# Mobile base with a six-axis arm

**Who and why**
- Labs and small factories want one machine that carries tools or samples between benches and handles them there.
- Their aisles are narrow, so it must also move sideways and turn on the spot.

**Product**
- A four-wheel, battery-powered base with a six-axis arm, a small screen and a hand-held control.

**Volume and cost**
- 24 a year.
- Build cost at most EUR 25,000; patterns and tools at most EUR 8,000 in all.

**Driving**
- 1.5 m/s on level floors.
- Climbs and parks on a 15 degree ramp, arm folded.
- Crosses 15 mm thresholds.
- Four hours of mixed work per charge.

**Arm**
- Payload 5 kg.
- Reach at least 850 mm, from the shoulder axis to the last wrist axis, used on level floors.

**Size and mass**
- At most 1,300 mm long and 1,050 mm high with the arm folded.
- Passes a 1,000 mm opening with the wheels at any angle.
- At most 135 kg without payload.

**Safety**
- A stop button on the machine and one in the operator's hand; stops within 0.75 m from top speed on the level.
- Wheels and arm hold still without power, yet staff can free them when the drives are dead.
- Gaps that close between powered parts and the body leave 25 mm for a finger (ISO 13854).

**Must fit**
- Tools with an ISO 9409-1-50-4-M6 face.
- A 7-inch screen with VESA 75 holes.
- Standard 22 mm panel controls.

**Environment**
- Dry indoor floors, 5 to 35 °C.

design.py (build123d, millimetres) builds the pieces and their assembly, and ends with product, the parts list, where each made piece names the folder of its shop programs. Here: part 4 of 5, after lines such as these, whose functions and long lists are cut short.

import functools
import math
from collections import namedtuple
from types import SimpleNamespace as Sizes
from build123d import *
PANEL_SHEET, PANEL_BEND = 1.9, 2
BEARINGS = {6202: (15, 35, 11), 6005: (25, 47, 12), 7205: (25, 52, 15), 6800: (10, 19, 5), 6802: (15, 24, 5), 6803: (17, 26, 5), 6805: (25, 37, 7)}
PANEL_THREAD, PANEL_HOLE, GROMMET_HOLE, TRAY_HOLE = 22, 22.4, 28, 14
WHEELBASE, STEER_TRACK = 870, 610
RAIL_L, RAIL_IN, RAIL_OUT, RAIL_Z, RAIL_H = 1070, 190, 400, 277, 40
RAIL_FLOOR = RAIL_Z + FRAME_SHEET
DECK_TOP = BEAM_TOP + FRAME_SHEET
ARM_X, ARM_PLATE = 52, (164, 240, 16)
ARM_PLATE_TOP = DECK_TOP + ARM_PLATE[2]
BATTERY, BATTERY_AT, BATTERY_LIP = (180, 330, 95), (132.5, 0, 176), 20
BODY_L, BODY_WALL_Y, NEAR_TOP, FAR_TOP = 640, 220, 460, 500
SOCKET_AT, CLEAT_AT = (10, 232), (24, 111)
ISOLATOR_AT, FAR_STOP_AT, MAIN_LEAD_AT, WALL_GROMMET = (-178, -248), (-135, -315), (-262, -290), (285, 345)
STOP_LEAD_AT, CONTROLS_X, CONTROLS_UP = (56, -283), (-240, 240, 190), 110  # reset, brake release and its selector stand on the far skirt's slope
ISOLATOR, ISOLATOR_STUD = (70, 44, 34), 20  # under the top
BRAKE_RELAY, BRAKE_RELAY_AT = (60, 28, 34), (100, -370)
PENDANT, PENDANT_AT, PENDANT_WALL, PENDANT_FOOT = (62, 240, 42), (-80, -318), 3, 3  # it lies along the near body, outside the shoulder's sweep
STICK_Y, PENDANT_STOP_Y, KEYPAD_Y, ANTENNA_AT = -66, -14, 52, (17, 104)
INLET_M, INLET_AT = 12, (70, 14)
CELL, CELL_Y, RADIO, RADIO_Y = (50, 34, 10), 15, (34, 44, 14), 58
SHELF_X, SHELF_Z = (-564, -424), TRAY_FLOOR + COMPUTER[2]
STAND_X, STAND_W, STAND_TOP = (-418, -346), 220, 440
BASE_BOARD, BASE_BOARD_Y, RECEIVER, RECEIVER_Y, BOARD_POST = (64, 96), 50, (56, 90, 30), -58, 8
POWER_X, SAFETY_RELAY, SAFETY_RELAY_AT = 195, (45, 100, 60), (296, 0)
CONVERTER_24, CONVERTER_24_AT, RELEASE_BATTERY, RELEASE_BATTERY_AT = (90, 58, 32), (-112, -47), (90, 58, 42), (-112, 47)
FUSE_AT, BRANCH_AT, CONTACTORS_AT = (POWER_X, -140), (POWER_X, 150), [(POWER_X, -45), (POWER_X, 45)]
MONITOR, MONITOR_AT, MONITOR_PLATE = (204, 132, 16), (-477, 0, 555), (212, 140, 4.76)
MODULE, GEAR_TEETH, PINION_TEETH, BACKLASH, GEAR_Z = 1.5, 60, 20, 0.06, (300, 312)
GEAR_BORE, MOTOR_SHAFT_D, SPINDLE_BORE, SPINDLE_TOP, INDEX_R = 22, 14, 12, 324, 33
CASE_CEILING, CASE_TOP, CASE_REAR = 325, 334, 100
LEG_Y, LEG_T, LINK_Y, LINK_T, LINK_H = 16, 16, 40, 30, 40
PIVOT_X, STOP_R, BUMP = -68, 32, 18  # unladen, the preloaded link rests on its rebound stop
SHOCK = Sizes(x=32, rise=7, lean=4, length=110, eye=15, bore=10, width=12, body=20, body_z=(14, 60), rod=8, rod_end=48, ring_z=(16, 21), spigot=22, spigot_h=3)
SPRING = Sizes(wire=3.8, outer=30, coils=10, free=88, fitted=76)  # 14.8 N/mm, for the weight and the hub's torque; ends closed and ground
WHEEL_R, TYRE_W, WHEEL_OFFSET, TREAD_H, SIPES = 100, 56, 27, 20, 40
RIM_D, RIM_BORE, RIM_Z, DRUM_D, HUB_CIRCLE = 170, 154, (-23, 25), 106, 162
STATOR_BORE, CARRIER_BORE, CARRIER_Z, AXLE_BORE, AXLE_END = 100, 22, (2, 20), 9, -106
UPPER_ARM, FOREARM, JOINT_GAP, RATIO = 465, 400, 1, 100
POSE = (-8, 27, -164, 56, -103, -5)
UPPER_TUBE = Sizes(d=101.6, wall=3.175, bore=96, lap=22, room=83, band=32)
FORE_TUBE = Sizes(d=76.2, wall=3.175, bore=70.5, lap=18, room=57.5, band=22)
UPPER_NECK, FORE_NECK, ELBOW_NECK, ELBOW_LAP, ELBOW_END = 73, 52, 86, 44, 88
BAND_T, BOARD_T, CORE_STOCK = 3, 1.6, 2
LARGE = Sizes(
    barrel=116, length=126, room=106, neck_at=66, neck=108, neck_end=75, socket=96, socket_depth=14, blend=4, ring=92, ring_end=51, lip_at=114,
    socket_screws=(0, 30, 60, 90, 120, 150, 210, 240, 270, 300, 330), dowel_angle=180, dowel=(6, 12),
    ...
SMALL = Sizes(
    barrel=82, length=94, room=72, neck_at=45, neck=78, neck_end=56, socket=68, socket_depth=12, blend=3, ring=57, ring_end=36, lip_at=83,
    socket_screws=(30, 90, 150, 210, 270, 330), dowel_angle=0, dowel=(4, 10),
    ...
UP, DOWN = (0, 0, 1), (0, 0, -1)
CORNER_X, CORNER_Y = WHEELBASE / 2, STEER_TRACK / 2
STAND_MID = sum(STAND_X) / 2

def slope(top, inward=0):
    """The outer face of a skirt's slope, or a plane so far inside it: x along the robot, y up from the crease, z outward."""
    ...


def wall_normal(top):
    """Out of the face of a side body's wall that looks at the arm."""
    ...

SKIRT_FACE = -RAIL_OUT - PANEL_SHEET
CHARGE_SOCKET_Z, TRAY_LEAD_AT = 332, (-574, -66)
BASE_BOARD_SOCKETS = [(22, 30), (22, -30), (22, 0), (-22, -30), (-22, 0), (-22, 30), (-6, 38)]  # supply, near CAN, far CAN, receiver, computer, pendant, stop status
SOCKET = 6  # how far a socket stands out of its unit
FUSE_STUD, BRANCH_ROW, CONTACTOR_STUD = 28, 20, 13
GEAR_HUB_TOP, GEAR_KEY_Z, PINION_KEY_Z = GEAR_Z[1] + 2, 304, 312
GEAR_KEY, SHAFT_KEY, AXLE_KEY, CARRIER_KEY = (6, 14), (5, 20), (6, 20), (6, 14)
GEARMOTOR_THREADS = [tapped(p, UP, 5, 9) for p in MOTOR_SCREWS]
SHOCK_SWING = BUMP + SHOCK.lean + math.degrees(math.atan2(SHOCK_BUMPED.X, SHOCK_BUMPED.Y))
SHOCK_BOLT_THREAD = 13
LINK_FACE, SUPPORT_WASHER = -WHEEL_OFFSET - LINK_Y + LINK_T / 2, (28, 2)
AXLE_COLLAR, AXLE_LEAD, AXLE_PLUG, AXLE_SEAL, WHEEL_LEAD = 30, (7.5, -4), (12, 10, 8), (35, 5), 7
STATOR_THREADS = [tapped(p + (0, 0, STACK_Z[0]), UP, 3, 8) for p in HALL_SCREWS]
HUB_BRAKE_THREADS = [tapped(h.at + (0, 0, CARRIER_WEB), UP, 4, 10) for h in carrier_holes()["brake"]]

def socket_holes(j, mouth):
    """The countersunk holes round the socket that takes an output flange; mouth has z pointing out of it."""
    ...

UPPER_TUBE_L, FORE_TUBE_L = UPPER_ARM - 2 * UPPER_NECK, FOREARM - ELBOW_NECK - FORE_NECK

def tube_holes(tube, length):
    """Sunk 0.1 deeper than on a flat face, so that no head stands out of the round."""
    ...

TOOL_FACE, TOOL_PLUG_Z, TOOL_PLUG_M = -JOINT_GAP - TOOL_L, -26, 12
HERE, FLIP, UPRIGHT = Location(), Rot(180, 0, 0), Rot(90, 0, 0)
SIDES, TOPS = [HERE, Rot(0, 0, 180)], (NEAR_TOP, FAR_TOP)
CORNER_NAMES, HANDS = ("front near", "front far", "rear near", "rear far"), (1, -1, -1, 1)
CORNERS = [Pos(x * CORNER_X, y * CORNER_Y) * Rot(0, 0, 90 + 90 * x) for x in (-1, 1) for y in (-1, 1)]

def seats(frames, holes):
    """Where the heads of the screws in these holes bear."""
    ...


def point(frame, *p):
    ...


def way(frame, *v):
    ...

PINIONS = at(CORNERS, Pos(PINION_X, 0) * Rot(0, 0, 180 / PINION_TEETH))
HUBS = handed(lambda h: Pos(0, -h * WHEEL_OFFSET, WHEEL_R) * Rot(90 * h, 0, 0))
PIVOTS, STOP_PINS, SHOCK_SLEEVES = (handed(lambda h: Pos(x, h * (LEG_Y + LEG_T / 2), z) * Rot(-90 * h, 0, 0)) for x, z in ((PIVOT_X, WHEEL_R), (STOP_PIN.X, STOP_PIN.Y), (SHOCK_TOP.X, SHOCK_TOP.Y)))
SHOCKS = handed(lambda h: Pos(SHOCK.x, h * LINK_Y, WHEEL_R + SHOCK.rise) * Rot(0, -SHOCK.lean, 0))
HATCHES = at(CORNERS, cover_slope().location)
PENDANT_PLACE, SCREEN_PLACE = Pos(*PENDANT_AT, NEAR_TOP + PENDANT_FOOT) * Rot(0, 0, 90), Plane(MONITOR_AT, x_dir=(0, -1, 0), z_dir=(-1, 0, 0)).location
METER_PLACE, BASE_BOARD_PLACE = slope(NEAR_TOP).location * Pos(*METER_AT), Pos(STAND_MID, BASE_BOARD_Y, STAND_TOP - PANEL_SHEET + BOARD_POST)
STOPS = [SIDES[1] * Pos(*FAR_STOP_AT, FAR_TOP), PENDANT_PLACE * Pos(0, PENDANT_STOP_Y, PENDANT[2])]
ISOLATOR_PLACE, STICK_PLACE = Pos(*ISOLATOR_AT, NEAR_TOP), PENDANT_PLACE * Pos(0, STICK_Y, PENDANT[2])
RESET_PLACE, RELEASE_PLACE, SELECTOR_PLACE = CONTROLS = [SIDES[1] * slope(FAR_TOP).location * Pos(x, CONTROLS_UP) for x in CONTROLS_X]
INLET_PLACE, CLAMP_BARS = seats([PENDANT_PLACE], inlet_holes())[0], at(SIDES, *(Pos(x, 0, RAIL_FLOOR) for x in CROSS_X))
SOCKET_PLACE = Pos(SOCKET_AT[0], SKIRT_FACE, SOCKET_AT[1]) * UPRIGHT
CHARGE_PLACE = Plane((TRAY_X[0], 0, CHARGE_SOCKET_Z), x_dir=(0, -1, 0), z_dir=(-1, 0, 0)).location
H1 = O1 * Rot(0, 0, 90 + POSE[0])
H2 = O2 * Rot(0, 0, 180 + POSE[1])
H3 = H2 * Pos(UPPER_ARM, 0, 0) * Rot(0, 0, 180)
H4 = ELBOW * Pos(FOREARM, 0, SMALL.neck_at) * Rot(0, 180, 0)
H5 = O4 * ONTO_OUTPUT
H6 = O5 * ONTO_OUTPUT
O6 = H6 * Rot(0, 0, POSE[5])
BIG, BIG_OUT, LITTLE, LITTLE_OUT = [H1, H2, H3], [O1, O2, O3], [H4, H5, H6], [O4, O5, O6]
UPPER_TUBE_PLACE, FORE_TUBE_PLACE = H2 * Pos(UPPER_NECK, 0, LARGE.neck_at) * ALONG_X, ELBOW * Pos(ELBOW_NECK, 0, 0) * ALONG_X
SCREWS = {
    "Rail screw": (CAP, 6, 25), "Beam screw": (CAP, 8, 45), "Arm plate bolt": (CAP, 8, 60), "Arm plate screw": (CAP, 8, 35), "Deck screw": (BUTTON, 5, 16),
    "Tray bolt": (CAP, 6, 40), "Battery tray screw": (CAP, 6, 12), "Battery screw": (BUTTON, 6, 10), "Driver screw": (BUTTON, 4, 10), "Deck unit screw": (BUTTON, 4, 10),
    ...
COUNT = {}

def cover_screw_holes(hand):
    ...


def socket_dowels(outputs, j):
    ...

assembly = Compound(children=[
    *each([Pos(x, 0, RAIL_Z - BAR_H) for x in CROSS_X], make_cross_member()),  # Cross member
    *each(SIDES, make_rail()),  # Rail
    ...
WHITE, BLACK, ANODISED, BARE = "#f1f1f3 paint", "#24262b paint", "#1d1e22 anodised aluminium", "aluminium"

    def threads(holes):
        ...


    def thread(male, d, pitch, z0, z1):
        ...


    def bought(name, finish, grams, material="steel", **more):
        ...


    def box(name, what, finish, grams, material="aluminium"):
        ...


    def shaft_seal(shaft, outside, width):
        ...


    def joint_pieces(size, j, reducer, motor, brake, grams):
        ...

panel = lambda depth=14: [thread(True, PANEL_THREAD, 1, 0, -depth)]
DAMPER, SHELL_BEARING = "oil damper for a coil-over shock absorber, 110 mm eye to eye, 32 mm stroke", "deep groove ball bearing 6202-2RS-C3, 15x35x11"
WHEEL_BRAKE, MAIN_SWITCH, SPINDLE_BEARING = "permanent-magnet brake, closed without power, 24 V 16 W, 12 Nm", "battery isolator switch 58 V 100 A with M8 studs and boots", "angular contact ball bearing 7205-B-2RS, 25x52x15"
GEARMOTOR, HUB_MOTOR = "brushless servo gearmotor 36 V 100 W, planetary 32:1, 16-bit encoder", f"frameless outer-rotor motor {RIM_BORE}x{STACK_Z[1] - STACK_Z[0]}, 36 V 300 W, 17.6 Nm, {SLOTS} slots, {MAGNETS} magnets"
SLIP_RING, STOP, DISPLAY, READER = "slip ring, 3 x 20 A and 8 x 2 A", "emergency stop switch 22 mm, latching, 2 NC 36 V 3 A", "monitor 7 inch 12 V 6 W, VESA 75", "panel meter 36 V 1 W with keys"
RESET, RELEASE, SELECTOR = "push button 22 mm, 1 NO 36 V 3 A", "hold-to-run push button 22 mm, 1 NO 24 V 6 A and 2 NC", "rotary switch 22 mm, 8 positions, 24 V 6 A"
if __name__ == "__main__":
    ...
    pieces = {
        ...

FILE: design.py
        **box("Wheel driver", "two-channel brushless driver 12-48 V, 2 x 20 A, CAN, STO input, 24 V brake output", ANODISED, 600), **box("Steering driver", "two-channel brushless driver 12-48 V, 2 x 10 A, CAN, STO input", ANODISED, 430),
        **box("Converter 24 V", "DC converter 36 V to 24 V 100 W, output fused 5 A", ANODISED, 250), **box("Brake relay", "changeover relay 24 V 6 A with terminals and suppressor, coil 24 V 0.5 W", "grey plastic", 60, "PA6"),
        **box("Release battery", "lithium-ion buffer battery 24 V 2.5 Ah with charger, 5 A fuse, protection circuit and thermistor", "#27406e plastic", 360, "ABS"),
        **box("Computer", "fanless computer 12 V 25 W", ANODISED, 1300), **box("Converter 12 V", "DC converter 36 V to 12 V 100 W, outputs fused 5 A and 2 A", ANODISED, 480),
        **box("Converter 48 V", "DC converter 36 V to 48 V 960 W", ANODISED, 1100), **box("Arm controller", "arm controller 48 V 20 A with brake chopper, STO input and terminals for the brake release", ANODISED, 1600),
        **box("Receiver", "safety radio receiver 12 V 1 W, two stop contacts that open on a stop or after 0.1 s without signal", "black plastic", 90, "ABS"), **box("Contactor", "contactor 100 A with mirror contact and terminal boots, coil 36 V 3 W", "black plastic", 380, "PA6"),
        **box("Fuse holder", "fuse block 58 V with terminal boots: main fuse 60 A, branch fuses 5 A, 5 A, 1 A and 1 A", "#c0281e plastic", 90, "PA6"),
        **box("Branch fuse block", "fuse block 58 V with terminal boots and inrush limiter: three fuses 40 A", "black plastic", 180, "PA6"),
        **box("Safety relay", "two-channel safety relay 36 V 3 W with monitored manual reset and feedback loop, 6 NO and 1 NC of 6 A", "yellow plastic", 300, "PA6"),
        **box("Monitor", DISPLAY, "#2a2c31 plastic", 420, "ABS"), "Screen": bought(DISPLAY, "#70747f plastic", 40, "glass"),
        **box("Meter", READER, "#565a64 plastic", 140, "ABS"), "Readout": bought(READER, "#a8324a plastic", 3, "acrylic"), **box("Cable cleat", "cable cleat 12", "black plastic", 25, "PA6"),
        "Stop switch": bought(STOP, "black plastic", 30, "PA6", threads=panel()), "Stop knob": bought(STOP, "#d8232f plastic", 10, "PA6"),
        "Reset switch": bought(RESET, "black plastic", 22, "PA6", threads=panel()), "Reset button": bought(RESET, "#2f62c0 plastic", 2, "PA6"),
        "Brake release switch": bought(RELEASE, "black plastic", 30, "PA6", threads=panel()), "Brake release button": bought(RELEASE, "yellow plastic", 2, "PA6"),
        "Brake selector": bought(SELECTOR, "black plastic", 35, "PA6", threads=panel()), "Brake selector knob": bought(SELECTOR, "black plastic", 4, "PA6"),
        "Isolator": bought(MAIN_SWITCH, "black plastic", 170, "PA6", threads=[thread(True, PANEL_THREAD, 1, 9, -PANEL_SHEET)]), "Isolator knob": bought(MAIN_SWITCH, "black plastic", 12, "PA6"),
        "Joystick": bought("two-axis Hall joystick 22 mm, 5 V", "black plastic", 90, "PA6", threads=panel()),
        "Charge socket": bought("charge socket 42 V 10 A with cap", "grey plastic", 40, "PA6", threads=panel(18)), "Pendant socket": bought("panel socket with angled plug, 8 pins", "black plastic", 60, "PA6", threads=panel(18)),
        "Panel nut": bought("panel nut M22x1", "black plastic", 2, "PA6", threads=[thread(False, PANEL_THREAD, 1, 0, 5)]), "Grommet": bought("grommet 28", "#e8e8e8 rubber", 3, "rubber EPDM"),
        **{name: bought(f"grommet {hole}", "black rubber", 1, "rubber EPDM") for name, hole in (("Tray grommet", TRAY_HOLE), ("Top grommet", TRAY_HOLE), ("Axle grommet", AXLE_LEAD[0]))},
        "Keypad": bought("keypad, 15 keys, self-adhesive", "#a9abb0 plastic", 12, "PET"), "Pendant radio": bought("safety radio transmitter 0.6 W with two stop channels, 5 V out, RS-485 and a charger from 12 V", "steel", 30, "aluminium"),
        "Pendant cell": bought("lithium-ion cell 103450, 3.7 V 1.8 Ah, with protection circuit and thermistor", "#27406e plastic", 36, "aluminium"),
        "Pendant inlet": bought("magnetic breakaway inlet M12x1, 4 pins, 12 V 2 A", "black plastic", 6, "PA6", threads=[thread(True, INLET_M, 1, 0, -8)]),
        "Inlet nut": bought("panel nut M12x1", "black plastic", 0.4, "PA6", threads=[thread(False, INLET_M, 1, 0, 3)]),
        "Antenna": bought("hinged whip antenna", "black plastic", 22, "TPU", threads=[thread(True, 6, 1, 0, -9)]),
        "Gearmotor": bought(GEARMOTOR, ANODISED, 1250, "aluminium", threads=threads(GEARMOTOR_THREADS)), "Gearmotor shaft": bought(GEARMOTOR, "steel", 80),
        "Slip ring": bought(SLIP_RING, BARE, 70, "aluminium"), "Slip ring rotor": bought(SLIP_RING, "brass", 25, "PA6"), "Slip ring coupling": bought("rubber sleeve 8x12x8", "black rubber", 1, "rubber NBR"),
        "Shock body": bought(DAMPER, "blackened steel", 85, threads=[thread(True, SHOCK.body, 1, *SHOCK.body_z)]), "Shock rod": bought(DAMPER, "blackened steel", 45),
        "Preload ring": bought("preload ring M20x1, supplied with the damper", "blackened steel", 16, threads=[thread(False, SHOCK.body, 1, *SHOCK.ring_z)]),
        "Home sensor": bought("inductive sensor M8x1, 12 V", "steel", 14, threads=[thread(True, 8, 1, 0, 36)]), "Lock nut": bought("self-locking shaft nut GUK M20x1", "steel", 22, threads=[thread(False, 20, 1, 0, 7.4)]),
        **{f"{name} key": bought(f"parallel key DIN 6885 {w}x{w}x{length}", "steel", round(0.0073 * w * w * length, 1)) for name, (w, length) in (("Gear", GEAR_KEY), ("Pinion", SHAFT_KEY), ("Axle", AXLE_KEY), ("Carrier", CARRIER_KEY))},
        "Shock bolt": bought("shoulder screw ISO 7379 10x30, M8", "blackened steel", 32, threads=[thread(True, 8, 1.25, -LINK_T, -LINK_T - SHOCK_BOLT_THREAD)]),
        "Axle plug": bought("straight sealing plug for a lead of 7 in a bore of 9", "black plastic", 1.2, "PA6"), "Support washer": bought("support washer DIN 988 SS 20x28x2, hardened", "steel", 4.7),
        "Pivot bush": bought("flanged plain bush 20x23x13", "bronze", 13, "phosphor bronze"), "Stop buffer": bought("buffer sleeve 12x17x26, 90 Shore A", "black rubber", 4, "rubber NBR"),
        "Hub stator": bought(HUB_MOTOR, "copper", 1500, threads=threads(STATOR_THREADS)), "Magnet ring": bought(HUB_MOTOR, "steel", 560), "Axle seal": shaft_seal(BEARINGS[6005][0], *AXLE_SEAL),
        "Hub brake": bought(WHEEL_BRAKE, "blackened steel", 540, threads=threads(HUB_BRAKE_THREADS)), "Hub armature": bought(WHEEL_BRAKE, "steel", 125), "Hall spacer": bought("spacer 3.2x5x4", "brass", 0.4, "brass"),
        "Tyre": bought(f"solid tyre {2 * WHEEL_R} x {TYRE_W} for a rim of {RIM_D}", "#2b2c30 rubber", 450, "rubber NR"),
        "Tool plug": bought("tool socket M12, T-coded, 4 pins, 63 V 12 A", "black plastic", 12, "brass", threads=[thread(True, TOOL_PLUG_M, 1, 0, -8)]),
        **joint_pieces("Large", LARGE, "strain wave reducer size 25, 100:1, high-torque hat type with crossed roller bearing, 140 Nm on average, 204 Nm peak", "frameless motor 76x26, 48 V, 2.06 Nm, 650 W",
                       "spring-applied brake 24 V 7 W, 2 Nm", (620, 540, 150, 450, 150, 250, 30)),
        **joint_pieces("Small", SMALL, "strain wave reducer size 14, 100:1, high-torque hat type with crossed roller bearing, 14 Nm on average, 36 Nm peak", "frameless motor 43x13, 48 V, 0.2 Nm, 65 W",
                       "spring-applied brake 24 V 4 W, 0.3 Nm", (230, 145, 35, 85, 28, 60, 8))}
    pieces["Spindle"]["threads"] = [thread(True, 20, 1, GEAR_HUB_TOP, SPINDLE_TOP)]
    pieces["Axle"]["threads"] = [thread(True, 16, 1.5, AXLE_END, LINK_FACE - LINK_T - 1)]

    # ==== Bodies, joints and order

    bodies, joins, joints, loops, couples, drives, stops, springs = {"chassis": []}, [], [], [], [], [], [], []

    def copies(name, k=0, per=1):
        """The copies of a piece that belong to the k-th of several like units."""
        return [f"{name}-{k * per + i + 1}" for i in range(per)]

    def every(name):
        return copies(name, 0, COUNT[name])

    def put(names, frame=HERE, side=UP, travel=60):
        return {"put": [names] if isinstance(names, str) else names, "from": way(frame, *side), "travel": travel}

    def drive_in(names, places, travel=None):
        """Steps that bring screws in along their own axes."""
        ways = {}
        for name, place in zip(names, places):
            ways.setdefault(tuple(round(v, 4) + 0.0 for v in way(place, 0, 0, 1)), []).append(name)
        return [put(some, HERE, side, travel or SCREWS[some[0].rpartition("-")[0]][2] + 2) for side, some in ways.items()]

    def aside(name, group, frame=HERE, side=UP, travel=60):
        return [{"group": name, "steps": group}, put("@" + name, frame, side, travel)]

    def first(*names):
        return {"put": list(names)}

    def hinge(name, on, moves, frame, span=None, **more):
        joints.append({"name": name, "type": "hinge", "on": on, "moves": moves, "at": point(frame, 0, 0, 0), "axis": way(frame, 0, 0, 1), **({"range": list(span)} if span else {}), **more})

    def corner(k):
        """Lists one corner's bodies and joints, and gives the steps that build and mount it."""
        name, frame, hub, pivot, hand = CORNER_NAMES[k], CORNERS[k], HUBS[k], PIVOTS[k], HANDS[k]
        one, some = lambda piece: f"{piece}-{k + 1}", lambda piece, per=None: copies(piece, k, per or COUNT[piece] // 4)
        ones = lambda *names: [one(piece) for piece in names]
        inner, outer, bushes, strut = some("Spindle bearing inner", 2), some("Spindle bearing outer", 2), some("Pivot bush", 2), SHOCKS[k]
        dowels, grommets, spacers = some("Leg dowel", 2), some("Axle grommet", 2), some("Hall spacer", 2)
        fork, link, wheel, pinion, shock, rod = (f"{name} {body}" for body in ("fork", "link", "wheel", "pinion", "shock", "shock rod"))
        bodies[fork] = ones("Crown", "Leg", "Spindle", "Bearing spacer", "Gear key", "Steering gear", "Lock nut", "Slip ring rotor", "Slip ring coupling", "Pivot pin", "Pivot cap", "Pivot screw", "Stop pin", "Stop buffer") + [
            *ones("Shock sleeve", "Shock washer", "Shock screw", "Spindle dowel"), *inner, *some("Spindle screw"), *some("Leg screw"), *dowels]
        bodies[link] = ones("Link", "Shock bolt", "Shock nut", "Axle", "Axle key", "Axle washer", "Axle nut", "Axle plug", "Support washer", "Carrier key", "Stator carrier", "Hub stator", "Hall board", "Hub brake") + [
            *ones("Shell bearing inner", "Cover bearing inner"), *bushes, *grommets, *spacers, *some("Hall screw"), *some("Hub brake screw")]
        bodies[shock], bodies[rod] = ones("Shock body", "Preload ring", "Spring"), ones("Shock rod")
        bodies[wheel] = ones("Hub shell", "Magnet ring", "Shell bearing outer", "Hub cover", "Cover bearing outer", "Axle seal", "Tyre", "Hub armature") + some("Hub screw") + some("Armature screw")
        bodies[pinion] = ones("Gearmotor shaft", "Pinion key", "Pinion", "Pinion set screw")
        hinge(f"{name} steering", "chassis", fork, frame * Pos(0, 0, RAIL_Z), (-180, 180))
        hinge(f"{name} pinion", "chassis", pinion, PINIONS[k] * Pos(0, 0, CASE_TOP))
        hinge(f"{name} suspension", fork, link, frame * Pos(PIVOT_X, hand * LINK_Y, WHEEL_R) * Rot(-90, 0, 0), (-BUMP, 0))
        # Damper hinge and rod only move as the link does, and its stop ends their ranges
        hinge(shock, link, shock, strut * UPRIGHT, (-math.ceil(SHOCK_SWING), 0))
        joints.append({"name": rod, "type": "slide", "on": shock, "moves": rod, "at": point(strut, 0, 0, SHOCK.body_z[1]), "axis": way(strut, *UP), "range": [SHOCK.body_z[0] + 1.5 - SHOCK.rod_end, 0]})
        loops.append({"between": [rod, fork], "at": point(strut, 0, 0, SHOCK.length), "axis": way(strut, 0, 1, 0)})
        hinge(wheel, link, wheel, Pos(hub.position) * Rot(-90, 0, 0))
        couples.append({"follows": f"{name} pinion", "drive": f"{name} steering", "ratio": -GEAR_TEETH / PINION_TEETH, "between": ones("Pinion", "Steering gear")})
        drives.append({"joint": f"{name} steering", "by": ones("Gearmotor", "Gearmotor shaft"), "rated": 24, "peak": 60, "speed": 180, "brake": False})
        drives.append({"joint": wheel, "by": ones("Hub stator", "Magnet ring"), "rated": 17.6, "peak": 35, "speed": 974, "brake": True})
        stops.extend({"joint": f"{name} suspension", "at": end, "between": ones("Link", "Stop buffer")} for end in (-BUMP, 0))
        springs.append({"copy": one("Spring"), "from": [shock, point(strut, 0, 0, SHOCK.ring_z[1])], "to": [rod, point(strut, 0, 0, SHOCK.ring_z[1] + SPRING.fitted)]})
        joins.extend([[one(a), one(b), how] for a, b, how in (
            ("Pivot pin", "Leg", "press"), ("Stop pin", "Leg", "glue"), ("Stop buffer", "Stop pin", "press"), ("Slip ring coupling", "Spindle", "press"), ("Slip ring rotor", "Slip ring coupling", "press"),
            ("Stator carrier", "Axle", "glue"), ("Hub stator", "Stator carrier", "glue"), ("Axle plug", "Axle", "glue"), ("Spindle dowel", "Crown", "press"),
            ("Magnet ring", "Hub shell", "glue"), ("Tyre", "Hub shell", "glue"), ("Axle seal", "Hub cover", "press"),
            ("Shell bearing outer", "Hub shell", "press"), ("Cover bearing outer", "Hub cover", "press"), ("Outer cheek", "Cover wrap", "weld"), ("Inner cheek", "Cover wrap", "weld"))])
        joins.extend([[ring, one(seat), "press"] for rings, seat in ((inner, "Spindle"), (outer, "Spindle housing"), (bushes, "Link"), (dowels, "Leg"), (grommets, "Axle"), (some("Hatch nut", 4), "Cover wrap")) for ring in rings])
        across = (0, hand, 0)
        stator = [first(one("Stator carrier")), put(one("Hub brake"), hub, UP, 15), put(some("Hub brake screw"), hub, DOWN, 34), put(one("Hub stator"), hub, UP, 45),
                  put(spacers, hub, DOWN, 6), put(one("Hall board"), hub, DOWN, 6), put(some("Hall screw"), hub, DOWN, 14)]
        hub_motor = [
            first(one("Axle")), put(grommets[0], hub, (-1, 0, 0), 10), put(grommets[1], hub, (1, 0, 0), 10), put(one("Axle plug"), hub, DOWN, 10), put(one("Carrier key"), hub, (1, 0, 0), 10),
            *aside(f"{name} stator", stator, hub, UP, 65),
            *aside(f"{name} rim", [first(one("Hub shell")), put(ones("Shell bearing inner", "Shell bearing outer"), hub, DOWN, 65), put(one("Hub armature"), hub, DOWN, 55), put(some("Armature screw"), hub, DOWN, 62),
                                   put(one("Magnet ring"), hub, DOWN, 45), put(one("Tyre"), hub, UP, 75)], hub, UP, 70),
            *aside(f"{name} hub cover", [first(one("Hub cover")), put(ones("Cover bearing inner", "Cover bearing outer"), hub, UP, 15), put(one("Axle seal"), hub, DOWN, 10)], hub, DOWN, 115),
            put(some("Hub screw"), hub, DOWN, 14), put(one("Support washer"), hub, DOWN, 75), put(one("Axle key"), hub, (1, 0, 0), 10)]
        gearbox = [
            first(one("Gear case")),
            *aside(f"{name} gearmotor", [first(*ones("Gearmotor", "Gearmotor shaft")), put(one("Pinion key"), PINIONS[k], (1, 0, 0), 10), put(one("Pinion"), frame, DOWN, 30), put(one("Pinion set screw"), PINIONS[k], (0, 1, 0), 10)], frame, UP, 40),
            put(some("Gearmotor screw"), frame, DOWN, 65), put(some("Grease plug"), frame, (-1, 0, 0), 10)]
        swing_link = [
            first(one("Link")), put(bushes[0], pivot, DOWN, 15), put(bushes[1], pivot, UP, 15),
            *aside(f"{name} strut", [first(*ones("Shock body", "Shock rod")), put(one("Spring"), strut, DOWN, 110), put(one("Preload ring"), strut, DOWN, 35)], strut, UP, 25),
            put(one("Shock bolt"), frame, across, 45), put(one("Shock nut"), frame, (0, -hand, 0), 15), put(one("Shock sleeve"), frame, (0, -hand, 0), 15)]
        unit = [
            first(one("Leg")), put(ones("Pivot pin", "Stop pin"), pivot, DOWN, 50), put(one("Stop buffer"), frame, across, 30),
            *aside(f"{name} swing link", swing_link, frame, across, 35),
            put(one("Pivot cap"), frame, across, 10), put(one("Pivot screw"), frame, across, 32), put(one("Shock washer"), frame, across, 10), put(one("Shock screw"), frame, across, 40),
            put(dowels, frame, UP, 12), put(one("Crown"), frame, UP, 30), put(some("Leg screw"), frame, UP, 32), put(one("Spindle dowel"), frame, UP, 12), put(one("Spindle"), frame, UP, 10), put(some("Spindle screw"), frame, UP, 22),
            *aside(f"{name} spindle bearings", [first(one("Spindle housing")), put([inner[0], outer[0]], frame, DOWN, 20), put(one("Bearing spacer"), frame, UP, 30), put([inner[1], outer[1]], frame, UP, 20),
                                                put(one("Steering plate"), frame, DOWN, 25), put(some("Spindle housing screw"), frame, UP, 18)], frame, UP, 75),
            put(one("Gear key"), frame, (1, 0, 0), 10), put(one("Steering gear"), frame, UP, 30), put(one("Lock nut"), frame, UP, 12), put(one("Slip ring coupling"), frame, UP, 10),
            *aside(f"{name} gear case", gearbox, frame, UP, 55), put(some("Gear case screw"), frame, UP, 67),
            put(ones("Slip ring", "Slip ring rotor"), frame, UP, 22), put(some("Slip ring screw"), frame, UP, 12), put(one("Home sensor"), frame, UP, 25), put(one("Sensor nut"), frame, UP, 25),
            *aside(f"{name} hub motor", hub_motor, hub, UP, 125), put(one("Axle washer"), hub, DOWN, 40), put(one("Axle nut"), hub, DOWN, 38)]
        cover = [first(one("Cover wrap")), put(some("Hatch nut", 4), HATCHES[k], DOWN, 5), put(one("Outer cheek"), frame, (0, -hand, 0), 10), put(one("Inner cheek"), frame, across, 10),
                 put(one("Hatch"), HATCHES[k], UP, 10), put(some("Hatch screw"), HATCHES[k], UP, 14)]
        return [*aside(f"{name} corner", unit, frame, (-1, 0, 0), 260), put(some("Corner screw"), frame, UP, 14),
                *aside(f"{name} cover", cover, frame, UP, 140), *drive_in(some("Cover screw"), seats([frame], cover_screw_holes(hand)))]

    LINKS = ["chassis", "shoulder", "upper arm", "forearm", "wrist 1", "wrist 2", "flange"]
    AXES = ["base", "shoulder", "elbow", "wrist 1", "wrist 2", "wrist 3"]
    HOUSINGS = ["Shoulder housing-1", "Upper arm housing-1", "Upper arm housing-2", "Forearm housing-1", "Wrist housing-1", "Wrist housing-2"]
    BANDS = ["Large white band-1", "Large black band-1", "Large white band-2", "Small white band-1", "Small white band-2", "Small black band-1"]
    SOCKETS = ["Arm base-1", HOUSINGS[0], "Elbow-1", HOUSINGS[4], HOUSINGS[5], "Tool flange-1"]
    LIMITS, UNFOLDED = [175, 175, 165, 175, 175, 175], {"elbow": 90}  # the wrist needs the elbow unfolded; the controller keeps arm and tool off the base and off each other
    HOUSED, DRIVEN = [1, 2, 2, 3, 4, 5], [0, 1, 3, 4, 5, 6]  # the links that carry each joint's housing and its output
    bodies.update({link: [] for link in LINKS[1:]})

    def arm_joint(i):
        """Lists one joint's bodies and drive, and gives the steps that build it in its housing."""
        size, j, k, frame = ("Large", LARGE, i, BIG[i]) if i < 3 else ("Small", SMALL, i - 3, LITTLE[i - 3])
        one, some = lambda piece: f"{size} {piece}-{k + 1}", lambda piece, per=None: copies(f"{size} {piece}", k, per or COUNT[f"{size} {piece}"] // 3)
        ones = lambda *names: [one(piece) for piece in names]
        inner, outer, rotor = some("motor bearing inner", 2), some("motor bearing outer", 2), f"{AXES[i]} rotor"
        bodies[LINKS[HOUSED[i]]] += ones("flexspline", "motor case", "case seal", "stator", "wave washer", "end shield", "brake", "joint board", "retainer", "tube bearing outer", "cap", "cap seal", "trim ring") + [
            HOUSINGS[i], *outer, *some("standoff", 3), *some("reducer screw"), *some("brake screw"), *some("retainer screw"), *some("cap screw")]
        bodies[LINKS[DRIVEN[i]]] += ones("circular spline", "joint seal", "output flange", "nose seal", "cable tube", "output encoder ring", "tube bearing inner", "socket dowel") + [BANDS[i], *some("output screw"), *some("socket screw")]
        bodies[rotor] = ones("wave generator", "rotor", "rotor shaft", "brake disc", "motor encoder ring") + inner
        hinge(AXES[i], LINKS[i], LINKS[i + 1], frame, (-LIMITS[i] - POSE[i], LIMITS[i] - POSE[i]), **({"after": UNFOLDED} if i > 2 else {}))
        hinge(rotor, LINKS[HOUSED[i]], rotor, frame * Pos(0, 0, j.neck_at))
        couples.append({"follows": rotor, "drive": AXES[i], "ratio": (RATIO + 1) * (-1 if i < 2 else 1), "between": ones("wave generator", "flexspline" if i < 2 else "circular spline"), "unit": True})
        # Rated: the motor's torque x 101 x 0.7, within the reducer's permitted average; peak: 19 A and 2.7 A at 0.15 N m/A
        drives.append({"joint": AXES[i], "by": ones("stator", "rotor"), "rated": 140 if i < 3 else 14, "peak": 200 if i < 3 else 28, "speed": 180, "brake": True})
        joins.extend([[one(a), one(b), how] for a, b, how in (
            ("stator", "motor case", "glue"), ("rotor", "rotor shaft", "glue"), ("wave generator", "rotor shaft", "press"), ("motor encoder ring", "rotor shaft", "glue"), ("case seal", "motor case", "press"),
            ("cable tube", "output flange", "press"), ("nose seal", "output flange", "press"), ("output encoder ring", "cable tube", "glue"), ("tube bearing inner", "cable tube", "press"), ("tube bearing outer", "retainer", "glue"),
            ("joint seal", "circular spline", "press"), ("trim ring", "cap", "glue"))])  # the trim ring's glue is adhesive tape
        joins.extend([[ring, one("rotor shaft"), "press"] for ring in inner] + [[outer[0], one("motor case"), "press"], [outer[1], one("end shield"), "glue"], [BANDS[i], SOCKETS[i], "press"], [one("socket dowel"), SOCKETS[i], "press"]])
        rear, front = lambda names, travel: put(names, frame, UP, travel), lambda names, travel: put(names, frame, DOWN, travel)
        cartridge = [
            first(one("motor case")), rear([inner[0], outer[0]], j.case_end), rear(one("stator"), j.case_end), *aside(f"{AXES[i]} shaft", [first(one("rotor shaft")), rear(one("rotor"), j.board_z)], frame, UP, j.case_end),
            front(one("case seal"), 26), rear([inner[1], outer[1]], 40), rear(one("wave washer"), 30), rear(one("end shield"), 40), rear(some("standoff", 3), 12), rear(ones("brake", "brake disc"), 30), rear(some("brake screw"), 27),
            rear(one("motor encoder ring"), 10), front(ones("flexspline", "circular spline", "wave generator"), j.seat_depth + 2)]
        return [
            first(HOUSINGS[i]), *aside(f"{AXES[i]} cartridge", cartridge, frame, DOWN, j.board_z + 5), front(some("reducer screw"), j.ring_end), front(one("joint seal"), 15),
            *aside(f"{AXES[i]} output", [first(one("output flange")), rear(one("nose seal"), 6), rear(one("cable tube"), 12)], frame, DOWN, j.length), front(some("output screw"), 24),
            rear(one("joint board"), 30), rear(one("output encoder ring"), 26), rear(one("retainer"), 28), rear(ones("tube bearing inner", "tube bearing outer"), 18), rear(some("retainer screw"), 32),
            *aside(f"{AXES[i]} cap", [first(one("cap")), front(one("cap seal"), 8)], frame, UP, 10), rear(some("cap screw"), 14), rear(one("trim ring"), 8)]

    def stretch(band):
        return {"put": [band], "in_place": "threaded"}  # a band is stretched over the link and slid onto its screws

    def output_at(i):
        return ("Large", LARGE, BIG_OUT[i]) if i < 3 else ("Small", SMALL, LITTLE_OUT[i - 3])

    def socket_dowel(i):
        """It is pressed in before the output flange comes."""
        size, j, output = output_at(i)
        return put(f"{size} socket dowel-{i % 3 + 1}", socket_dowels([output], j)[0], UP, j.dowel[1] + 2)

    def socket_screws(i):
        size, j, output = output_at(i)
        return [*drive_in(copies(f"{size} socket screw", i % 3, len(j.socket_screws)), seats([output], socket_holes(j, Pos(0, 0, -JOINT_GAP))), 40 if i < 3 else 20), stretch(BANDS[i])]

    def tube_screws(name, place, tube, length, end):
        return [*drive_in(copies(f"{name} tube screw", end, 6), seats([place], tube_holes(tube, length))[6 * end:]), stretch(f"{name} band-{end + 1}")]

    bodies["upper arm"] += ["Upper tube-1", *every("Upper tube screw"), *copies("Upper band", 0, 2)]
    bodies["forearm"] += ["Elbow-1", "Fore tube-1", *every("Fore tube screw"), *copies("Fore band", 0, 2)]
    bodies["flange"] += ["Tool flange-1", "Tool plug-1", "Tool bracket-1", *every("Bracket screw")]
    # Bands, buffers and lip seals grip by their own stretch, and clinch nuts by the sheet that flows into them; all are called press
    joins += [[band, f"{name} tube-1", "press"] for name in ("Upper", "Fore") for band in copies(f"{name} band", 0, 2)]
    joins += [[nut, host, "press"] for k, host in enumerate(("Near body-1", "Far body-1")) for nut in copies("Clinch nut", k, 6)] + [[nut, host, "press"] for name, host in (("Deck nut", "Deck-1"), ("Niche nut", "Wall niche-1")) for nut in copies(name, 0, 4)]
    joins += [[nut, f"{host}-{k + 1}", "press"] for k in range(2) for name, host in (("Rail nut", "Rail"), ("Stiffener nut", "Skirt stiffener")) for nut in copies(name, k, 6)]
    joins += [[f"{name} tube-1", end, "glue"] for name, ends in (("Upper", HOUSINGS[1:3]), ("Fore", ("Elbow-1", HOUSINGS[3]))) for end in ends]
    joins += [[f"Plate dowel-{k}", f"Beam-{k}", "press"] for k in (1, 2)] + [["Foot dowel-1", "Arm plate-1", "press"]]
    joins += [[piece, "Pendant base-1", "glue"] for piece in ("Pendant radio-1", "Pendant cell-1", *copies("Pendant foot", 0, 4))]
    joins += [[post, "Stand-1", "press"] for post in copies("Board standoff", 0, 4)] + [["Keypad-1", "Pendant case-1", "glue"], ["Readout-1", "Meter-1", "glue"]]

    # The pendant is a radio remote, held in the hand, and runs 10 hours on its cell. Between jobs it lies along the near body's outer edge on its charging lead, where the shoulder passes it freely
    bodies["pendant"] = ["Pendant case-1", "Pendant base-1", "Keypad-1", "Pendant radio-1", "Pendant cell-1", "Pendant inlet-1", "Inlet nut-1", "Antenna-1", "Antenna nut-1", "Joystick-1", "Stop switch-2", "Stop knob-2",
                         "Panel nut-8", "Panel nut-9", *copies("Pendant case screw", 0, 4), *copies("Pendant foot", 0, 4)]
    joints.append({"name": "pendant", "type": "slide", "on": "chassis", "moves": "pendant", "at": point(HERE, *PENDANT_AT, NEAR_TOP), "axis": list(UP), "range": [0, 30], "loose": True})  # it is picked up any way

    def rail(k):
        nuts = copies("Rail nut", k, 6)
        return aside(f"rail {k + 1}", [first(f"Rail-{k + 1}"), put(nuts[:4], HERE, DOWN, 5), put(nuts[4:], SIDES[k], (0, 1, 0), 5)])

    def side(k, name, extras, skirt_extras):
        """Steps for one side body and its skirt."""
        frame, top = SIDES[k], TOPS[k]
        out, lean = (0, -1, 0), tuple(slope(top).z_dir)
        inward = tuple(-v for v in lean)
        shell = [first(f"{name} body-1"), put(copies("Clinch nut", k, 6), frame, inward, 5), put([f"Grommet-{3 * k + n}" for n in (1, 2)], frame, tuple(wall_normal(top)), 8), *extras]
        stiffener = [first(f"Skirt stiffener-{k + 1}"), put(copies("Stiffener nut", k, 6), frame, inward, 5)]
        apron = [first(f"{name} skirt-1"), *aside(f"{name} stiffener", stiffener, frame, (0, 1, 0), 60), put(copies("Stiffener screw", k, 6), frame, lean, 8), *skirt_extras]
        return [{"group": f"{name} side body", "steps": shell}, {"put": [f"@{name} side body"], "path": [[0, 0, 60], way(frame, 0, -230, 60)]}, put(copies("Body screw", k, 4), frame, UP, 8),
                *aside(f"{name} apron", apron, frame, out, 90), put(copies("Skirt screw", k, 6), frame, lean, 10), put(copies("Skirt rail screw", k, 2), frame, out, 8)]

    def in_panel(names, place, nut):
        return [put(names, place, UP, 34), put(f"Panel nut-{nut}", place, DOWN, 30)]

    pendant = [
        first("Pendant case-1"), *in_panel(["Stop switch-2", "Stop knob-2"], STOPS[1], 8), *in_panel("Joystick-1", STICK_PLACE, 9), put("Keypad-1", travel=5), put("Antenna-1", travel=12), put("Antenna nut-1", HERE, DOWN, 45),
        put("Pendant inlet-1", INLET_PLACE, UP, 10), put("Inlet nut-1", INLET_PLACE, DOWN, 8),
        *aside("pendant bottom", [first("Pendant base-1"), put(copies("Pendant foot", 0, 4), HERE, DOWN, 5), put(["Pendant radio-1", "Pendant cell-1"], travel=5)], HERE, DOWN, 20), put(copies("Pendant case screw", 0, 4), HERE, DOWN, 12)]
    order = [
        first(*copies("Cross member", 0, 3)), *rail(0), *rail(1), put(copies("Clamp bar", 0, 6)), put(every("Rail screw")), put(copies("Beam", 0, 2)),
        *aside("deck", [first("Deck-1"), put(copies("Deck nut", 0, 4), HERE, DOWN, 5)]),
        put(copies("Plate dowel", 0, 2), travel=20), put("Arm plate-1"), put(every("Arm plate bolt") + every("Arm plate screw"), travel=65), put(every("Beam screw")), put(every("Deck screw")),
        put(copies("Wheel driver", 0, 2) + copies("Steering driver", 0, 2) + copies("Brake relay", 0, 2)), put(every("Driver screw"), HERE, DOWN, 12),
        put(["Arm controller-1", "Converter 48 V-1", "Converter 24 V-1", "Release battery-1", *copies("Contactor", 0, 2), "Fuse holder-1", "Branch fuse block-1", "Safety relay-1"]), put(every("Deck unit screw"), HERE, DOWN, 12),
        put("Battery tray-1", HERE, DOWN), put(every("Battery tray screw"), HERE, DOWN, 14),
        put("Tray-1"), put("Tray grommet-1", travel=8), put("Monitor post-1"), put(every("Tray bolt"), HERE, DOWN, 42), put("Tray nut-1", travel=20), *in_panel("Charge socket-1", CHARGE_PLACE, 1),
        put("Computer-1"), put(every("Computer screw"), HERE, DOWN, 10),
        *aside("shelf", [first("Shelf-1"), put("Converter 12 V-1", travel=10), put(every("Converter screw"), HERE, DOWN, 10)], travel=140), put(every("Shelf screw"), travel=10),
        *aside("monitor", [first("Monitor clamp-1"), put("Monitor plate-1", SCREEN_PLACE, UP, 10), put(every("Clamp screw"), SCREEN_PLACE, UP, 14), put(["Monitor-1", "Screen-1"], SCREEN_PLACE, UP, 10),
                           put(every("Monitor screw"), SCREEN_PLACE, DOWN, 14)], travel=70), put(every("Clamp set screw"), HERE, (1, 0, 0), 10),
        *aside("stand", [first("Stand-1"), put(copies("Board standoff", 0, 4), HERE, DOWN, 10), put("Receiver-1", travel=10), put(every("Receiver screw"), HERE, DOWN, 10), put("Base board-1", travel=10),
                         put(every("Base board screw"), travel=8)], travel=140), put(every("Stand screw"), travel=8),
        *[step for k in range(4) for step in corner(k)],
        put("Foot dowel-1", travel=12), put("Arm base-1", travel=15), put(every("Foot screw"), travel=27),
        socket_dowel(0), *aside("joint 1", arm_joint(0), H1, UP, 20), *socket_screws(0), socket_dowel(1), *aside("joint 2", arm_joint(1), H2, UP, 20), *socket_screws(1),
        put("Upper tube-1", UPPER_TUBE_PLACE, UP, 25), *tube_screws("Upper", UPPER_TUBE_PLACE, UPPER_TUBE, UPPER_TUBE_L, 0),
        *aside("joint 3", arm_joint(2), UPPER_TUBE_PLACE, UP, 25), *tube_screws("Upper", UPPER_TUBE_PLACE, UPPER_TUBE, UPPER_TUBE_L, 1),
        *aside("forearm and wrist", [
            first("Elbow-1"), socket_dowel(2), put("Fore tube-1", FORE_TUBE_PLACE, UP, ELBOW_LAP + 4), *tube_screws("Fore", FORE_TUBE_PLACE, FORE_TUBE, FORE_TUBE_L, 0),
            *aside("joint 4", arm_joint(3), FORE_TUBE_PLACE, UP, 22), *tube_screws("Fore", FORE_TUBE_PLACE, FORE_TUBE, FORE_TUBE_L, 1),
            *aside("joint 5", [*arm_joint(4), socket_dowel(3)], H4, DOWN, 18), *socket_screws(3), *aside("joint 6", [*arm_joint(5), socket_dowel(4)], H5, DOWN, 18), *socket_screws(4),
            *aside("tool flange", [first("Tool flange-1"), socket_dowel(5), put("Tool plug-1", O6, (-1, 0, 0), 10)], H6, DOWN, 18), *socket_screws(5),
            put("Tool bracket-1", H6, DOWN, 10), put(every("Bracket screw"), H6, DOWN, 12)], H3, DOWN, 18),
        *socket_screws(2),
        put("Battery-1", HERE, (0, -1, 0), 580), put(every("Battery screw"), HERE, DOWN, 12),
        *side(1, "Far", in_panel(["Stop switch-1", "Stop knob-1"], STOPS[0], 4),
              [*in_panel(["Reset switch-1", "Reset button-1"], RESET_PLACE, 5), *in_panel(["Brake release switch-1", "Brake release button-1"], RELEASE_PLACE, 6),
               *in_panel(["Brake selector-1", "Brake selector knob-1"], SELECTOR_PLACE, 7)]),
        *side(0, "Near", [put(["Grommet-3", "Top grommet-1"], travel=8), put("Isolator-1", HERE, DOWN, 28), put("Panel nut-3", travel=26), put("Isolator knob-1", travel=18),
                          *aside("niche", [first("Wall niche-1"), put(copies("Niche nut", 0, 4), HERE, (0, -1, 0), 5)], HERE, DOWN, 180), put(every("Niche screw"), HERE, (0, 1, 0), 10)],
              [put(["Meter-1", "Readout-1"], METER_PLACE, UP, 32), put(every("Meter screw"), METER_PLACE, DOWN, 8), *in_panel("Pendant socket-1", SOCKET_PLACE, 2),
               put("Cable cleat-1", HERE, (0, 1, 0), 10), put(every("Cleat screw"), HERE, (0, -1, 0), 8)]),
        *aside("pendant", pendant, travel=10)]

    # ==== Cables
    # Rails
    #   36 V 60 A, 2 x 6 mm2 silicone: battery - isolator - fuse holder. From its branch fuses, ahead of the contactors: 12 V and 24 V converters (5 A each), safety relay (1 A) and meter (1 A)
    #   36 V drives: main fuse - two contactors in series - branch fuse block; from it 40 A, 2 x 4 mm2, to each side's wheel driver (2 x 20 A) and steering driver (2 x 10 A), and to the 48 V converter
    #   48 V 20 A, 2.5 mm2 PTFE: converter - arm controller - three large joint boards; from a 7 A fuse on the elbow's board, 0.75 mm2: three small boards - tool socket. Each board makes its own 12, 5 and 3.3 V
    #   24 V 3 A, 0.75 mm2, wheel brakes: converter - two contacts of the safety relay in series - each side's brake relay, make contact - its two brakes. The converter also keeps the release battery charged
    #   24 V 3 A, brake release: release battery - hold-to-run button - selector (off, wheels, joints 1 to 6) - break contacts of both brake relays, or one 0.14 mm2 core to that joint's brake socket
    #   12 V: converter - 5 A fuse - computer - monitor; converter - 2 A fuse - base board - 0.5 A resettable fuses - receiver, the pendant's charging lead
    #   3.7 V: the pendant's cell - its radio, which reads joystick, keypad and stop button
    #   42 V 10 A, 1.5 mm2: charge socket - 15 A fuse in the battery - its protection circuit
    # Drivers and inputs
    #   Hub motor (3 x 1.5 mm2) and its Hall board: its side's wheel driver, through slip ring, spindle, leg and axle. Its brake: the same way from the side's brake relay, whose coil that driver works
    #   Steering servo, its encoder and the home sensor: its side's steering driver
    #   Joint motor (1.5 and 0.5 mm2) and brake: the bridge and the brake output of its joint board; both encoder rings are read on that board
    #   CAN: base board - near drivers, base board - far drivers, arm controller - joint boards, each with 120 ohms at both ends; computer - base board by RS-232, computer - arm controller by Ethernet
    # Stop circuit
    #   Two channels each, in series on the safety relay's inputs: the far body's stop button, the receiver's contacts for the pendant's, and the break contacts of the release button
    #   The relay drops both contactors and watches their mirror contacts, opens both STO channels of the four drivers and the arm controller, and cuts the wheel brakes' 24 V, which no motor can feed back
    #   With STO the arm controller cuts the arm's 48 V, so all ten brakes close. Those of the wheels, 4 x 12 N m, close in 0.05 s and stop the robot, at 140 kg, from 1.7 m/s in 0.51 m, down 6 degrees in 0.69 m; they hold it on 20 degrees
    #   Pulling a stop knob restores nothing: the relay comes back only as the reset button is pressed and let go. Its break contact tells the base board and so the computer, which drop all orders;
    #   after a reset nothing moves until the joystick is centred and the keypad's start key is pressed
    #   The release needs no drive power, main battery or fuse: it frees the four wheels or one joint for as long as the button is held, and keeps the stop circuit open meanwhile. The arm is to be propped first
    # The harness is tied down every 150 mm, and the plugs of arm and wheels get their housings once the leads are threaded; ties and the leads' plugs are left off
    cables, SHEATH, RED = [], "black rubber", "#b8321f plastic"

    def on(body, frame, *points):
        return [(body, (frame * Pos(*p)).position) for p in points]

    def fixed(*points, frame=HERE):
        return on("chassis", frame, *points)

    def cable(d, *runs, finish=SHEATH, bend=4):
        """Lays a cable from corner to corner and rounds each corner with so many diameters."""
        owners, ps = zip(*(corner for run in runs for corner in run))
        ways = [(b - a).normalized() for a, b in zip(ps, ps[1:])]
        wanted = [0] + [bend * d * math.tan(math.radians(u.get_angle(v)) / 2) for u, v in zip(ways, ways[1:])] + [0]
        share = [min(1, 0.99 * (b - a).length / max(s + t, 0.01)) for a, b, s, t in zip(ps, ps[1:], wanted, wanted[1:])]
        through = [(owners[0], ps[0], ways[0])]
        for k in range(1, len(ps) - 1):
            back = wanted[k] * min(share[k - 1], share[k])
            through += [(owners[k], ps[k] - ways[k - 1] * back, ways[k - 1]), (owners[k], ps[k] + ways[k] * back, ways[k])] if back > 0.05 else [(owners[k], ps[k], ways[k])]
        through.append((owners[-1], ps[-1], ways[-1]))
        through = [a for a, b in zip(through, through[1:]) if (a[1] - b[1]).length > 0.9] + through[-1:]
        cables.append({"d": d, "finish": finish, "through": [[body, point(HERE, *p), way(HERE, *w)] for body, p, w in through]})

    # Supply
    PLUG_Z, STUD_Z, FUSE_Z, UNIT_Z = BATTERY_AT[2] + 45, DECK_TOP + 65, DECK_TOP + 37, DECK_TOP + 50
    (SWITCH_X, SWITCH_Y), (WALL_X, WALL_Z), DRIVER_Z, LOW_Z = ISOLATOR_AT, WALL_GROMMET, RAIL_FLOOR + 20, SHELF_Z + PANEL_SHEET + 26
    SWITCH_Z, (LEFT, RIGHT), (NEAR_STUD, FAR_STUD) = NEAR_TOP - 47, (POWER_X - FUSE_STUD, POWER_X + FUSE_STUD), (BRANCH_AT[1] - BRANCH_ROW, BRANCH_AT[1] + BRANCH_ROW)
    cable(11, fixed((BATTERY_AT[0], -171, PLUG_Z), (BATTERY_AT[0], -260, PLUG_Z), (BATTERY_AT[0], -383, CLEAT_AT[1]), (-70, -383, CLEAT_AT[1]), (-170, -396, 74), (-252, -410, 84), (-272, -410, 324),
                    (-282, -360, 492), (*MAIN_LEAD_AT, 496), (*MAIN_LEAD_AT, SWITCH_Z), (SWITCH_X - ISOLATOR_STUD - 3.5, SWITCH_Y - 2, SWITCH_Z)))
    cable(11, fixed((SWITCH_X + ISOLATOR_STUD + 4, SWITCH_Y, SWITCH_Z), (-125, SWITCH_Y, SWITCH_Z), (-70, -262, SWITCH_Z + 8), (170, -261, SWITCH_Z + 8), (WALL_X + 7, -292, WALL_Z + 8), (WALL_X + 5.5, -BODY_WALL_Y, WALL_Z + 3),
                    (WALL_X + 5.5, FUSE_AT[1], FUSE_Z), (RIGHT + 5, FUSE_AT[1], FUSE_Z)))
    for side, stud_y in ((-1, FUSE_AT[1]), (1, NEAR_STUD)):
        cable(9, fixed((LEFT, stud_y - 5 * side, FUSE_Z), (LEFT, stud_y - 22 * side, FUSE_Z), (POWER_X - CONTACTOR_STUD, 72 * side, STUD_Z), (POWER_X - CONTACTOR_STUD, 50 * side, STUD_Z)))
    cable(9, fixed((POWER_X + CONTACTOR_STUD, -40, STUD_Z), (POWER_X + CONTACTOR_STUD, 40, STUD_Z)))
    cable(8, fixed((RIGHT + 5, NEAR_STUD, FUSE_Z), (266, NEAR_STUD, FUSE_Z), (266, 0, 362), (266, -140, 362), (WALL_X - 5.5, -195, WALL_Z), (WALL_X - 5.5, -310, WALL_Z), (30, -310, WALL_Z), (-5, -310, DRIVER_Z), (-41, -310, DRIVER_Z)))
    cable(8, fixed((RIGHT + 5, FAR_STUD, FUSE_Z), (WALL_X - 5.5, FAR_STUD, WALL_Z), (WALL_X - 5.5, 310, WALL_Z), (100, 310, WALL_Z), (-10, 310, 364), (-10, 310, DRIVER_Z), (41, 310, DRIVER_Z)))
    cable(8, fixed((LEFT - 5, FAR_STUD, FUSE_Z), (135, FAR_STUD, FUSE_Z), (80, 150, DECK_TOP + 4), (-230, 150, DECK_TOP + 4), (-316, 130, UNIT_Z), (-316, 45, UNIT_Z), (-344, 45, UNIT_Z)))
    cable(7, fixed((-344, -30, UNIT_Z), (-306, -30, UNIT_Z)))
    cable(5, fixed((LEFT - 5, FUSE_AT[1], FUSE_Z), (140, FUSE_AT[1], FUSE_Z), (100, -150, DECK_TOP + 3), (-290, -150, DECK_TOP + 3), (-322, -90, LOW_Z), (-322, 36, LOW_Z), (-419, 36, LOW_Z)))
    for shift, colour in ((-2, RED), (2, SHEATH)):
        x, y = TRAY_LEAD_AT[0], TRAY_LEAD_AT[1] + shift
        cable(3.5, fixed((x - 4, -11, CHARGE_SOCKET_Z - shift), (x, y, CHARGE_SOCKET_Z - shift), (x, y, 290), (-520, y, 284), (-490, y, 246), (-442, y, 284), (-420, y, 220), (-300, y + 8, 236),
                         (0, 200 + shift, 236 + shift), (194.5 + shift, 200 + shift, PLUG_Z), (194.5 + shift, 171, PLUG_Z)), finish=colour)
        cable(2.5, fixed((-453 + shift, -104, LOW_Z), (-453 + shift, -122, LOW_Z), (-491 + shift, -136, 382), (-491 + shift, -128, 362), (-491 + shift, -114, 362)), finish=colour)

    # Stop circuit. The relay's terminals stand in four columns and two rows; the leads that go forward pass over the arm plate, between the arm's foot and the plate's screws
    COLUMNS, LOW_ROW, HIGH_ROW, RELAY_Y = [SAFETY_RELAY_AT[0] + x for x in (-15, -5, 5, 14)], DECK_TOP + 26, DECK_TOP + 46, SAFETY_RELAY[1] / 2 + SOCKET
    LANE_Z, SUPPLY_X, SUPPLY_Z = ARM_PLATE_TOP + 2.5, CONVERTER_24_AT[0] + CONVERTER_24[0] / 2 + SOCKET, DECK_TOP + 20
    BOARD_TOP, TERMINAL_Y, TERMINAL_Z = STAND_TOP - PANEL_SHEET + BOARD_POST + BOARD_T, BRAKE_RELAY_AT[1] + 8, RAIL_FLOOR + BRAKE_RELAY[2]

    def from_relay(column, row, y):
        """The start of a cable at a terminal of the safety relay, as far out as y."""
        return fixed((COLUMNS[column], math.copysign(RELAY_Y, y), row), (COLUMNS[column], y, row))

    def forward(column, y):
        """From the relay's lower row along the lane at y, to the arm plate's front edge."""
        return from_relay(column, LOW_ROW, y) + fixed((150, y, LANE_Z), (ARM_X - ARM_PLATE[0] / 2, y, LANE_Z))

    def to_brake_relay(frame, x, z):
        """The end of a cable that comes down from the height z to a terminal, x from the relay's middle."""
        return fixed((BRAKE_RELAY_AT[0] + x, TERMINAL_Y, z), (BRAKE_RELAY_AT[0] + x, TERMINAL_Y, TERMINAL_Z), frame=frame)

    def to_switch(place, x, y, behind=50):
        return fixed((x, y, -behind), (x, y, -30), frame=place)

    def from_board(k):
        """The start of a cable at the k-th socket of the base board."""
        x, y = BASE_BOARD_SOCKETS[k]
        return fixed((x, y, BOARD_T), (x, y, 18 + 3 * (k % 3)), frame=BASE_BOARD_PLACE)

    # The relay's supply and the contactors' coils
    cable(3, from_relay(1, HIGH_ROW, -100), fixed((282, FUSE_AT[1] + 8, DECK_TOP + 20), (POWER_X + 40, FUSE_AT[1] + 8, DECK_TOP + 20)))
    for side in (-1, 1):
        cable(4, from_relay(0, LOW_ROW, 72 * side), fixed((248, 72 * side, LOW_ROW), (248, 45 * side, LOW_ROW), (POWER_X + 27, 45 * side, LOW_ROW)))
    # Its inputs: stop button, the release button in series with it, receiver and reset; and its status
    cable(4, from_relay(2, HIGH_ROW, 100), fixed((WALL_X + 5.5, 150, WALL_Z), (WALL_X + 5.5, 296, WALL_Z), (WALL_X + 5.5, 298, 380)), to_switch(STOPS[0], -3, 0, 80))
    cable(3, to_switch(STOPS[0], 4, 0, 55)[::-1], fixed((-160, 310, 440)), to_switch(RELEASE_PLACE, -3, 4))
    cable(4, forward(2, 84), fixed((-200, 84, LANE_Z), (-290, 86, 425), (-310, 60, STAND_TOP + 8), (-310, RECEIVER_Y, STAND_TOP + 12), (STAND_MID + RECEIVER[0] / 2 + SOCKET, RECEIVER_Y, STAND_TOP + 12)))
    cable(4, from_relay(3, HIGH_ROW, 100), fixed((WALL_X + 3.5, 190, WALL_Z - 7.5), (WALL_X + 3.5, 260, WALL_Z - 7.5), (304, 296, 345), (304, 296, 416)), to_switch(RESET_PLACE, 0, 0, 60))
    cable(3, forward(3, 89), fixed((-200, 89, LANE_Z), (-300, 100, BOARD_TOP + 30), (STAND_MID - 6, 100, BOARD_TOP + 34)), from_board(6)[::-1])
    # STO: to each wheel driver and on to its steering driver, and to the arm controller
    cable(4, from_relay(2, LOW_ROW, -100), fixed((WALL_X + 5, -190, WALL_Z - 7.5), (WALL_X + 5, -232, WALL_Z - 7.5), (WALL_X + 5, -256, 326), (20, -256, 326), (-10, -256, DRIVER_Z), (-41, -256, DRIVER_Z)))
    cable(4, from_relay(0, HIGH_ROW, 100), fixed((WALL_X - 4, 150, WALL_Z - 8), (WALL_X - 4, 269, WALL_Z - 8), (244, 269, DRIVER_Z), (219, 269, DRIVER_Z)))
    cable(4, forward(1, 79), fixed((-60, 79, LANE_Z), (-112, 79, UNIT_Z + 3), (-112, 30, UNIT_Z), (-164, 30, UNIT_Z)))
    # Wheel brakes: 24 V to the safety relay, and from it to each side, in one sheath with the release line
    cable(5, fixed((POWER_X - 40, FUSE_AT[1] + 10, DECK_TOP + 12), (110, FUSE_AT[1] + 10, DECK_TOP + 3), (-40, FUSE_AT[1] + 10, DECK_TOP + 3), (-40, -66, SUPPLY_Z), (SUPPLY_X, -66, SUPPLY_Z)))
    cable(4, forward(1, -84)[:-1], fixed((5, -84, LANE_Z), (-25, -54, SUPPLY_Z), (SUPPLY_X, -54, SUPPLY_Z)))
    cable(7, from_relay(3, HIGH_ROW, -90), fixed((346, -110, HIGH_ROW), (346, -205, 452), (300, -235, 476), (227, -283, 486), (152, -283, 518), (88, -283, 532), (*STOP_LEAD_AT, 500), (*STOP_LEAD_AT, 425), (102, -330, 405)),
          to_brake_relay(SIDES[0], 2, 335))
    cable(7, from_relay(1, HIGH_ROW, 100), fixed((WALL_X + 1, 150, WALL_Z + 7.5), (WALL_X + 1, 269, WALL_Z + 7.5), (-102, 269, WALL_Z)), to_brake_relay(SIDES[1], 2, WALL_Z))
    for frame in SIDES:
        cable(4, fixed((-41, -326, DRIVER_Z), (44.5, -326, DRIVER_Z), frame=frame))
        cable(3, fixed((-41, -342, DRIVER_Z), (20, -342, DRIVER_Z), (50, -352, 334), frame=frame), to_brake_relay(frame, -22, 334))
    # Brake release: converter - battery - button - selector, and from it to the wheels and to the arm
    cable(3, fixed((SUPPLY_X, -30, SUPPLY_Z), (-44, -30, SUPPLY_Z), (-44, 30, SUPPLY_Z), (SUPPLY_X, 30, SUPPLY_Z)), finish=RED)
    cable(4, fixed((SUPPLY_X, 56, SUPPLY_Z + 3), (-42, 56, SUPPLY_Z + 3), (-42, 175, WALL_Z - 6), (6 - WALL_X, 175, WALL_Z - 6), (6 - WALL_X, 268, WALL_Z - 6), (6 - WALL_X, 290, 424)), to_switch(RELEASE_PLACE, 4, 0, 70))
    cable(3, to_switch(RELEASE_PLACE, -3, -4)[::-1], to_switch(SELECTOR_PLACE, 4, -4))
    cable(3, to_switch(SELECTOR_PLACE, -4, -4)[::-1], fixed((-113, 340, 408)), to_brake_relay(SIDES[1], 13, 335))
    cable(5, to_switch(SELECTOR_PLACE, 0, 3, 60)[::-1],
          fixed((-190, 264, 416), (-240, 264, WALL_Z + 6), (6 - WALL_X, 256, WALL_Z + 6), (6 - WALL_X, 175, WALL_Z + 6), (-140, 175, UNIT_Z), (-140, 48, UNIT_Z), (-164, 48, UNIT_Z)))

    # Pendant: its charging lead; and joystick, stop button, keypad, cell, inlet and antenna to its radio
    RADIO_TOP = PANEL_SHEET + RADIO[2]
    cable(7, on("pendant", INLET_PLACE, (0, 0, 3), (0, 0, 40)), fixed((-60, -398, 390), (4, -414, 322), (10, -413, 280), (10, -413, SOCKET_AT[1] + 18)))
    for y, x in ((STICK_Y, 20), (PENDANT_STOP_Y, 14)):
        cable(1.6, on("pendant", PENDANT_PLACE, (0, y, PENDANT[2] - 30), (0, y, 5), (x, y, 5), (x, y + 10, 24), (x - 8, RADIO_Y - 14, 24), (x - 8, RADIO_Y - 14, RADIO_TOP)))
    cable(1.6, on("pendant", PENDANT_PLACE, (0, KEYPAD_Y, PENDANT[2]), (0, KEYPAD_Y, RADIO_TOP)))
    for x, colour in ((-12, RED), (-8, SHEATH)):
        cable(1.6, on("pendant", PENDANT_PLACE, (x, CELL_Y + CELL[1] / 2, 7), (x, RADIO_Y - RADIO[1] / 2, 7)), finish=colour)
    cable(1.6, on("pendant", INLET_PLACE, (0, 0, -8), (0, 0, (RADIO[0] - PENDANT[0]) / 2)))
    cable(1.6, on("pendant", PENDANT_PLACE, (*ANTENNA_AT, PENDANT[2] - 9), (*ANTENNA_AT, 22), (6, 92, 10), (6, RADIO_Y + RADIO[1] / 2, 10)))

    # Controls and buses
    cable(3, from_board(0), fixed((-336, 84, BOARD_TOP + 16), (-336, 84, 420), (-336, 10, 420), (-390, 10, 420), (-404, 10, LOW_Z), (-419, 10, LOW_Z)), finish=RED)
    cable(4, from_board(1), fixed((-334, 20, BOARD_TOP + 20), (-334, -124, BOARD_TOP + 14), (-WALL_X, -160, WALL_Z), (-WALL_X, -270, WALL_Z), (-244, -270, DRIVER_Z), (-219, -270, DRIVER_Z)))
    cable(4, from_board(2), fixed((-326, 56, BOARD_TOP + 22), (-326, 140, BOARD_TOP + 10), (-WALL_X, 170, WALL_Z), (-WALL_X, 276, WALL_Z), (-244, 276, DRIVER_Z), (-215.5, 276, DRIVER_Z)))
    cable(3, from_board(3), fixed((STAND_MID, 10, BOARD_TOP + 15), (STAND_MID, RECEIVER_Y + 51, STAND_TOP + 18)))
    cable(3, from_board(4), fixed((-432, 40, BOARD_TOP + 18), (-440, -90, 440), (-516, -140, 392), (-516, -132, 362), (-516, -114, 362)))
    cable(5, from_board(5), fixed((-428, 84, BOARD_TOP + 38), (-424, -124, BOARD_TOP + 24), (-430, -160, 330), (-430, -160, 240), (-200, -230, 236), (10, -330, SOCKET_AT[1]), (10, SKIRT_FACE + 18, SOCKET_AT[1])))
    cable(4, fixed((-541, -114, 362), (-541, -142, 362), (-330, -146, 364), (-138, -110, UNIT_Z), (-138, -40, UNIT_Z), (-164, -40, UNIT_Z)))
    cable(4, fixed((-501, 114, 362), (-501, 136, 362), (-492, 130, 430), (-485, 90, 462), (-485, 90, MONITOR_AT[2] - MONITOR[1] / 2)))
    cable(3, fixed((0, 0, -28), (0, 0, -48), frame=METER_PLACE), fixed((236, -312, 330), (WALL_X, -275, WALL_Z - 8), (WALL_X, -190, WALL_Z - 8), (268, FUSE_AT[1] - 8, DECK_TOP + 20), (POWER_X + 40, FUSE_AT[1] - 8, DECK_TOP + 20)))
    for frame in SIDES:
        cable(7, fixed((-41, -280, DRIVER_Z), (44.5, -280, DRIVER_Z), frame=frame))
        cable(4, fixed((-41, -268, DRIVER_Z), (44.5, -268, DRIVER_Z), frame=frame))

    # Corners: the wheel driver stands at the front of the near side and at the rear of the far side
    def to_driver(k, own, y, high):
        """From corner k's cover to a driver's outer socket; own tells whether that driver stands at this corner's end."""
        end = CORNER_X - (219 if (HANDS[k] > 0) == own else 215.5)
        return [(170, y, high), (end - 30, y, DRIVER_Z), (end, y, DRIVER_Z)] if own else [(200, y, high), (WHEELBASE - end + 32, y, high), (WHEELBASE - end + 32, y, DRIVER_Z), (WHEELBASE - end, y, DRIVER_Z)]
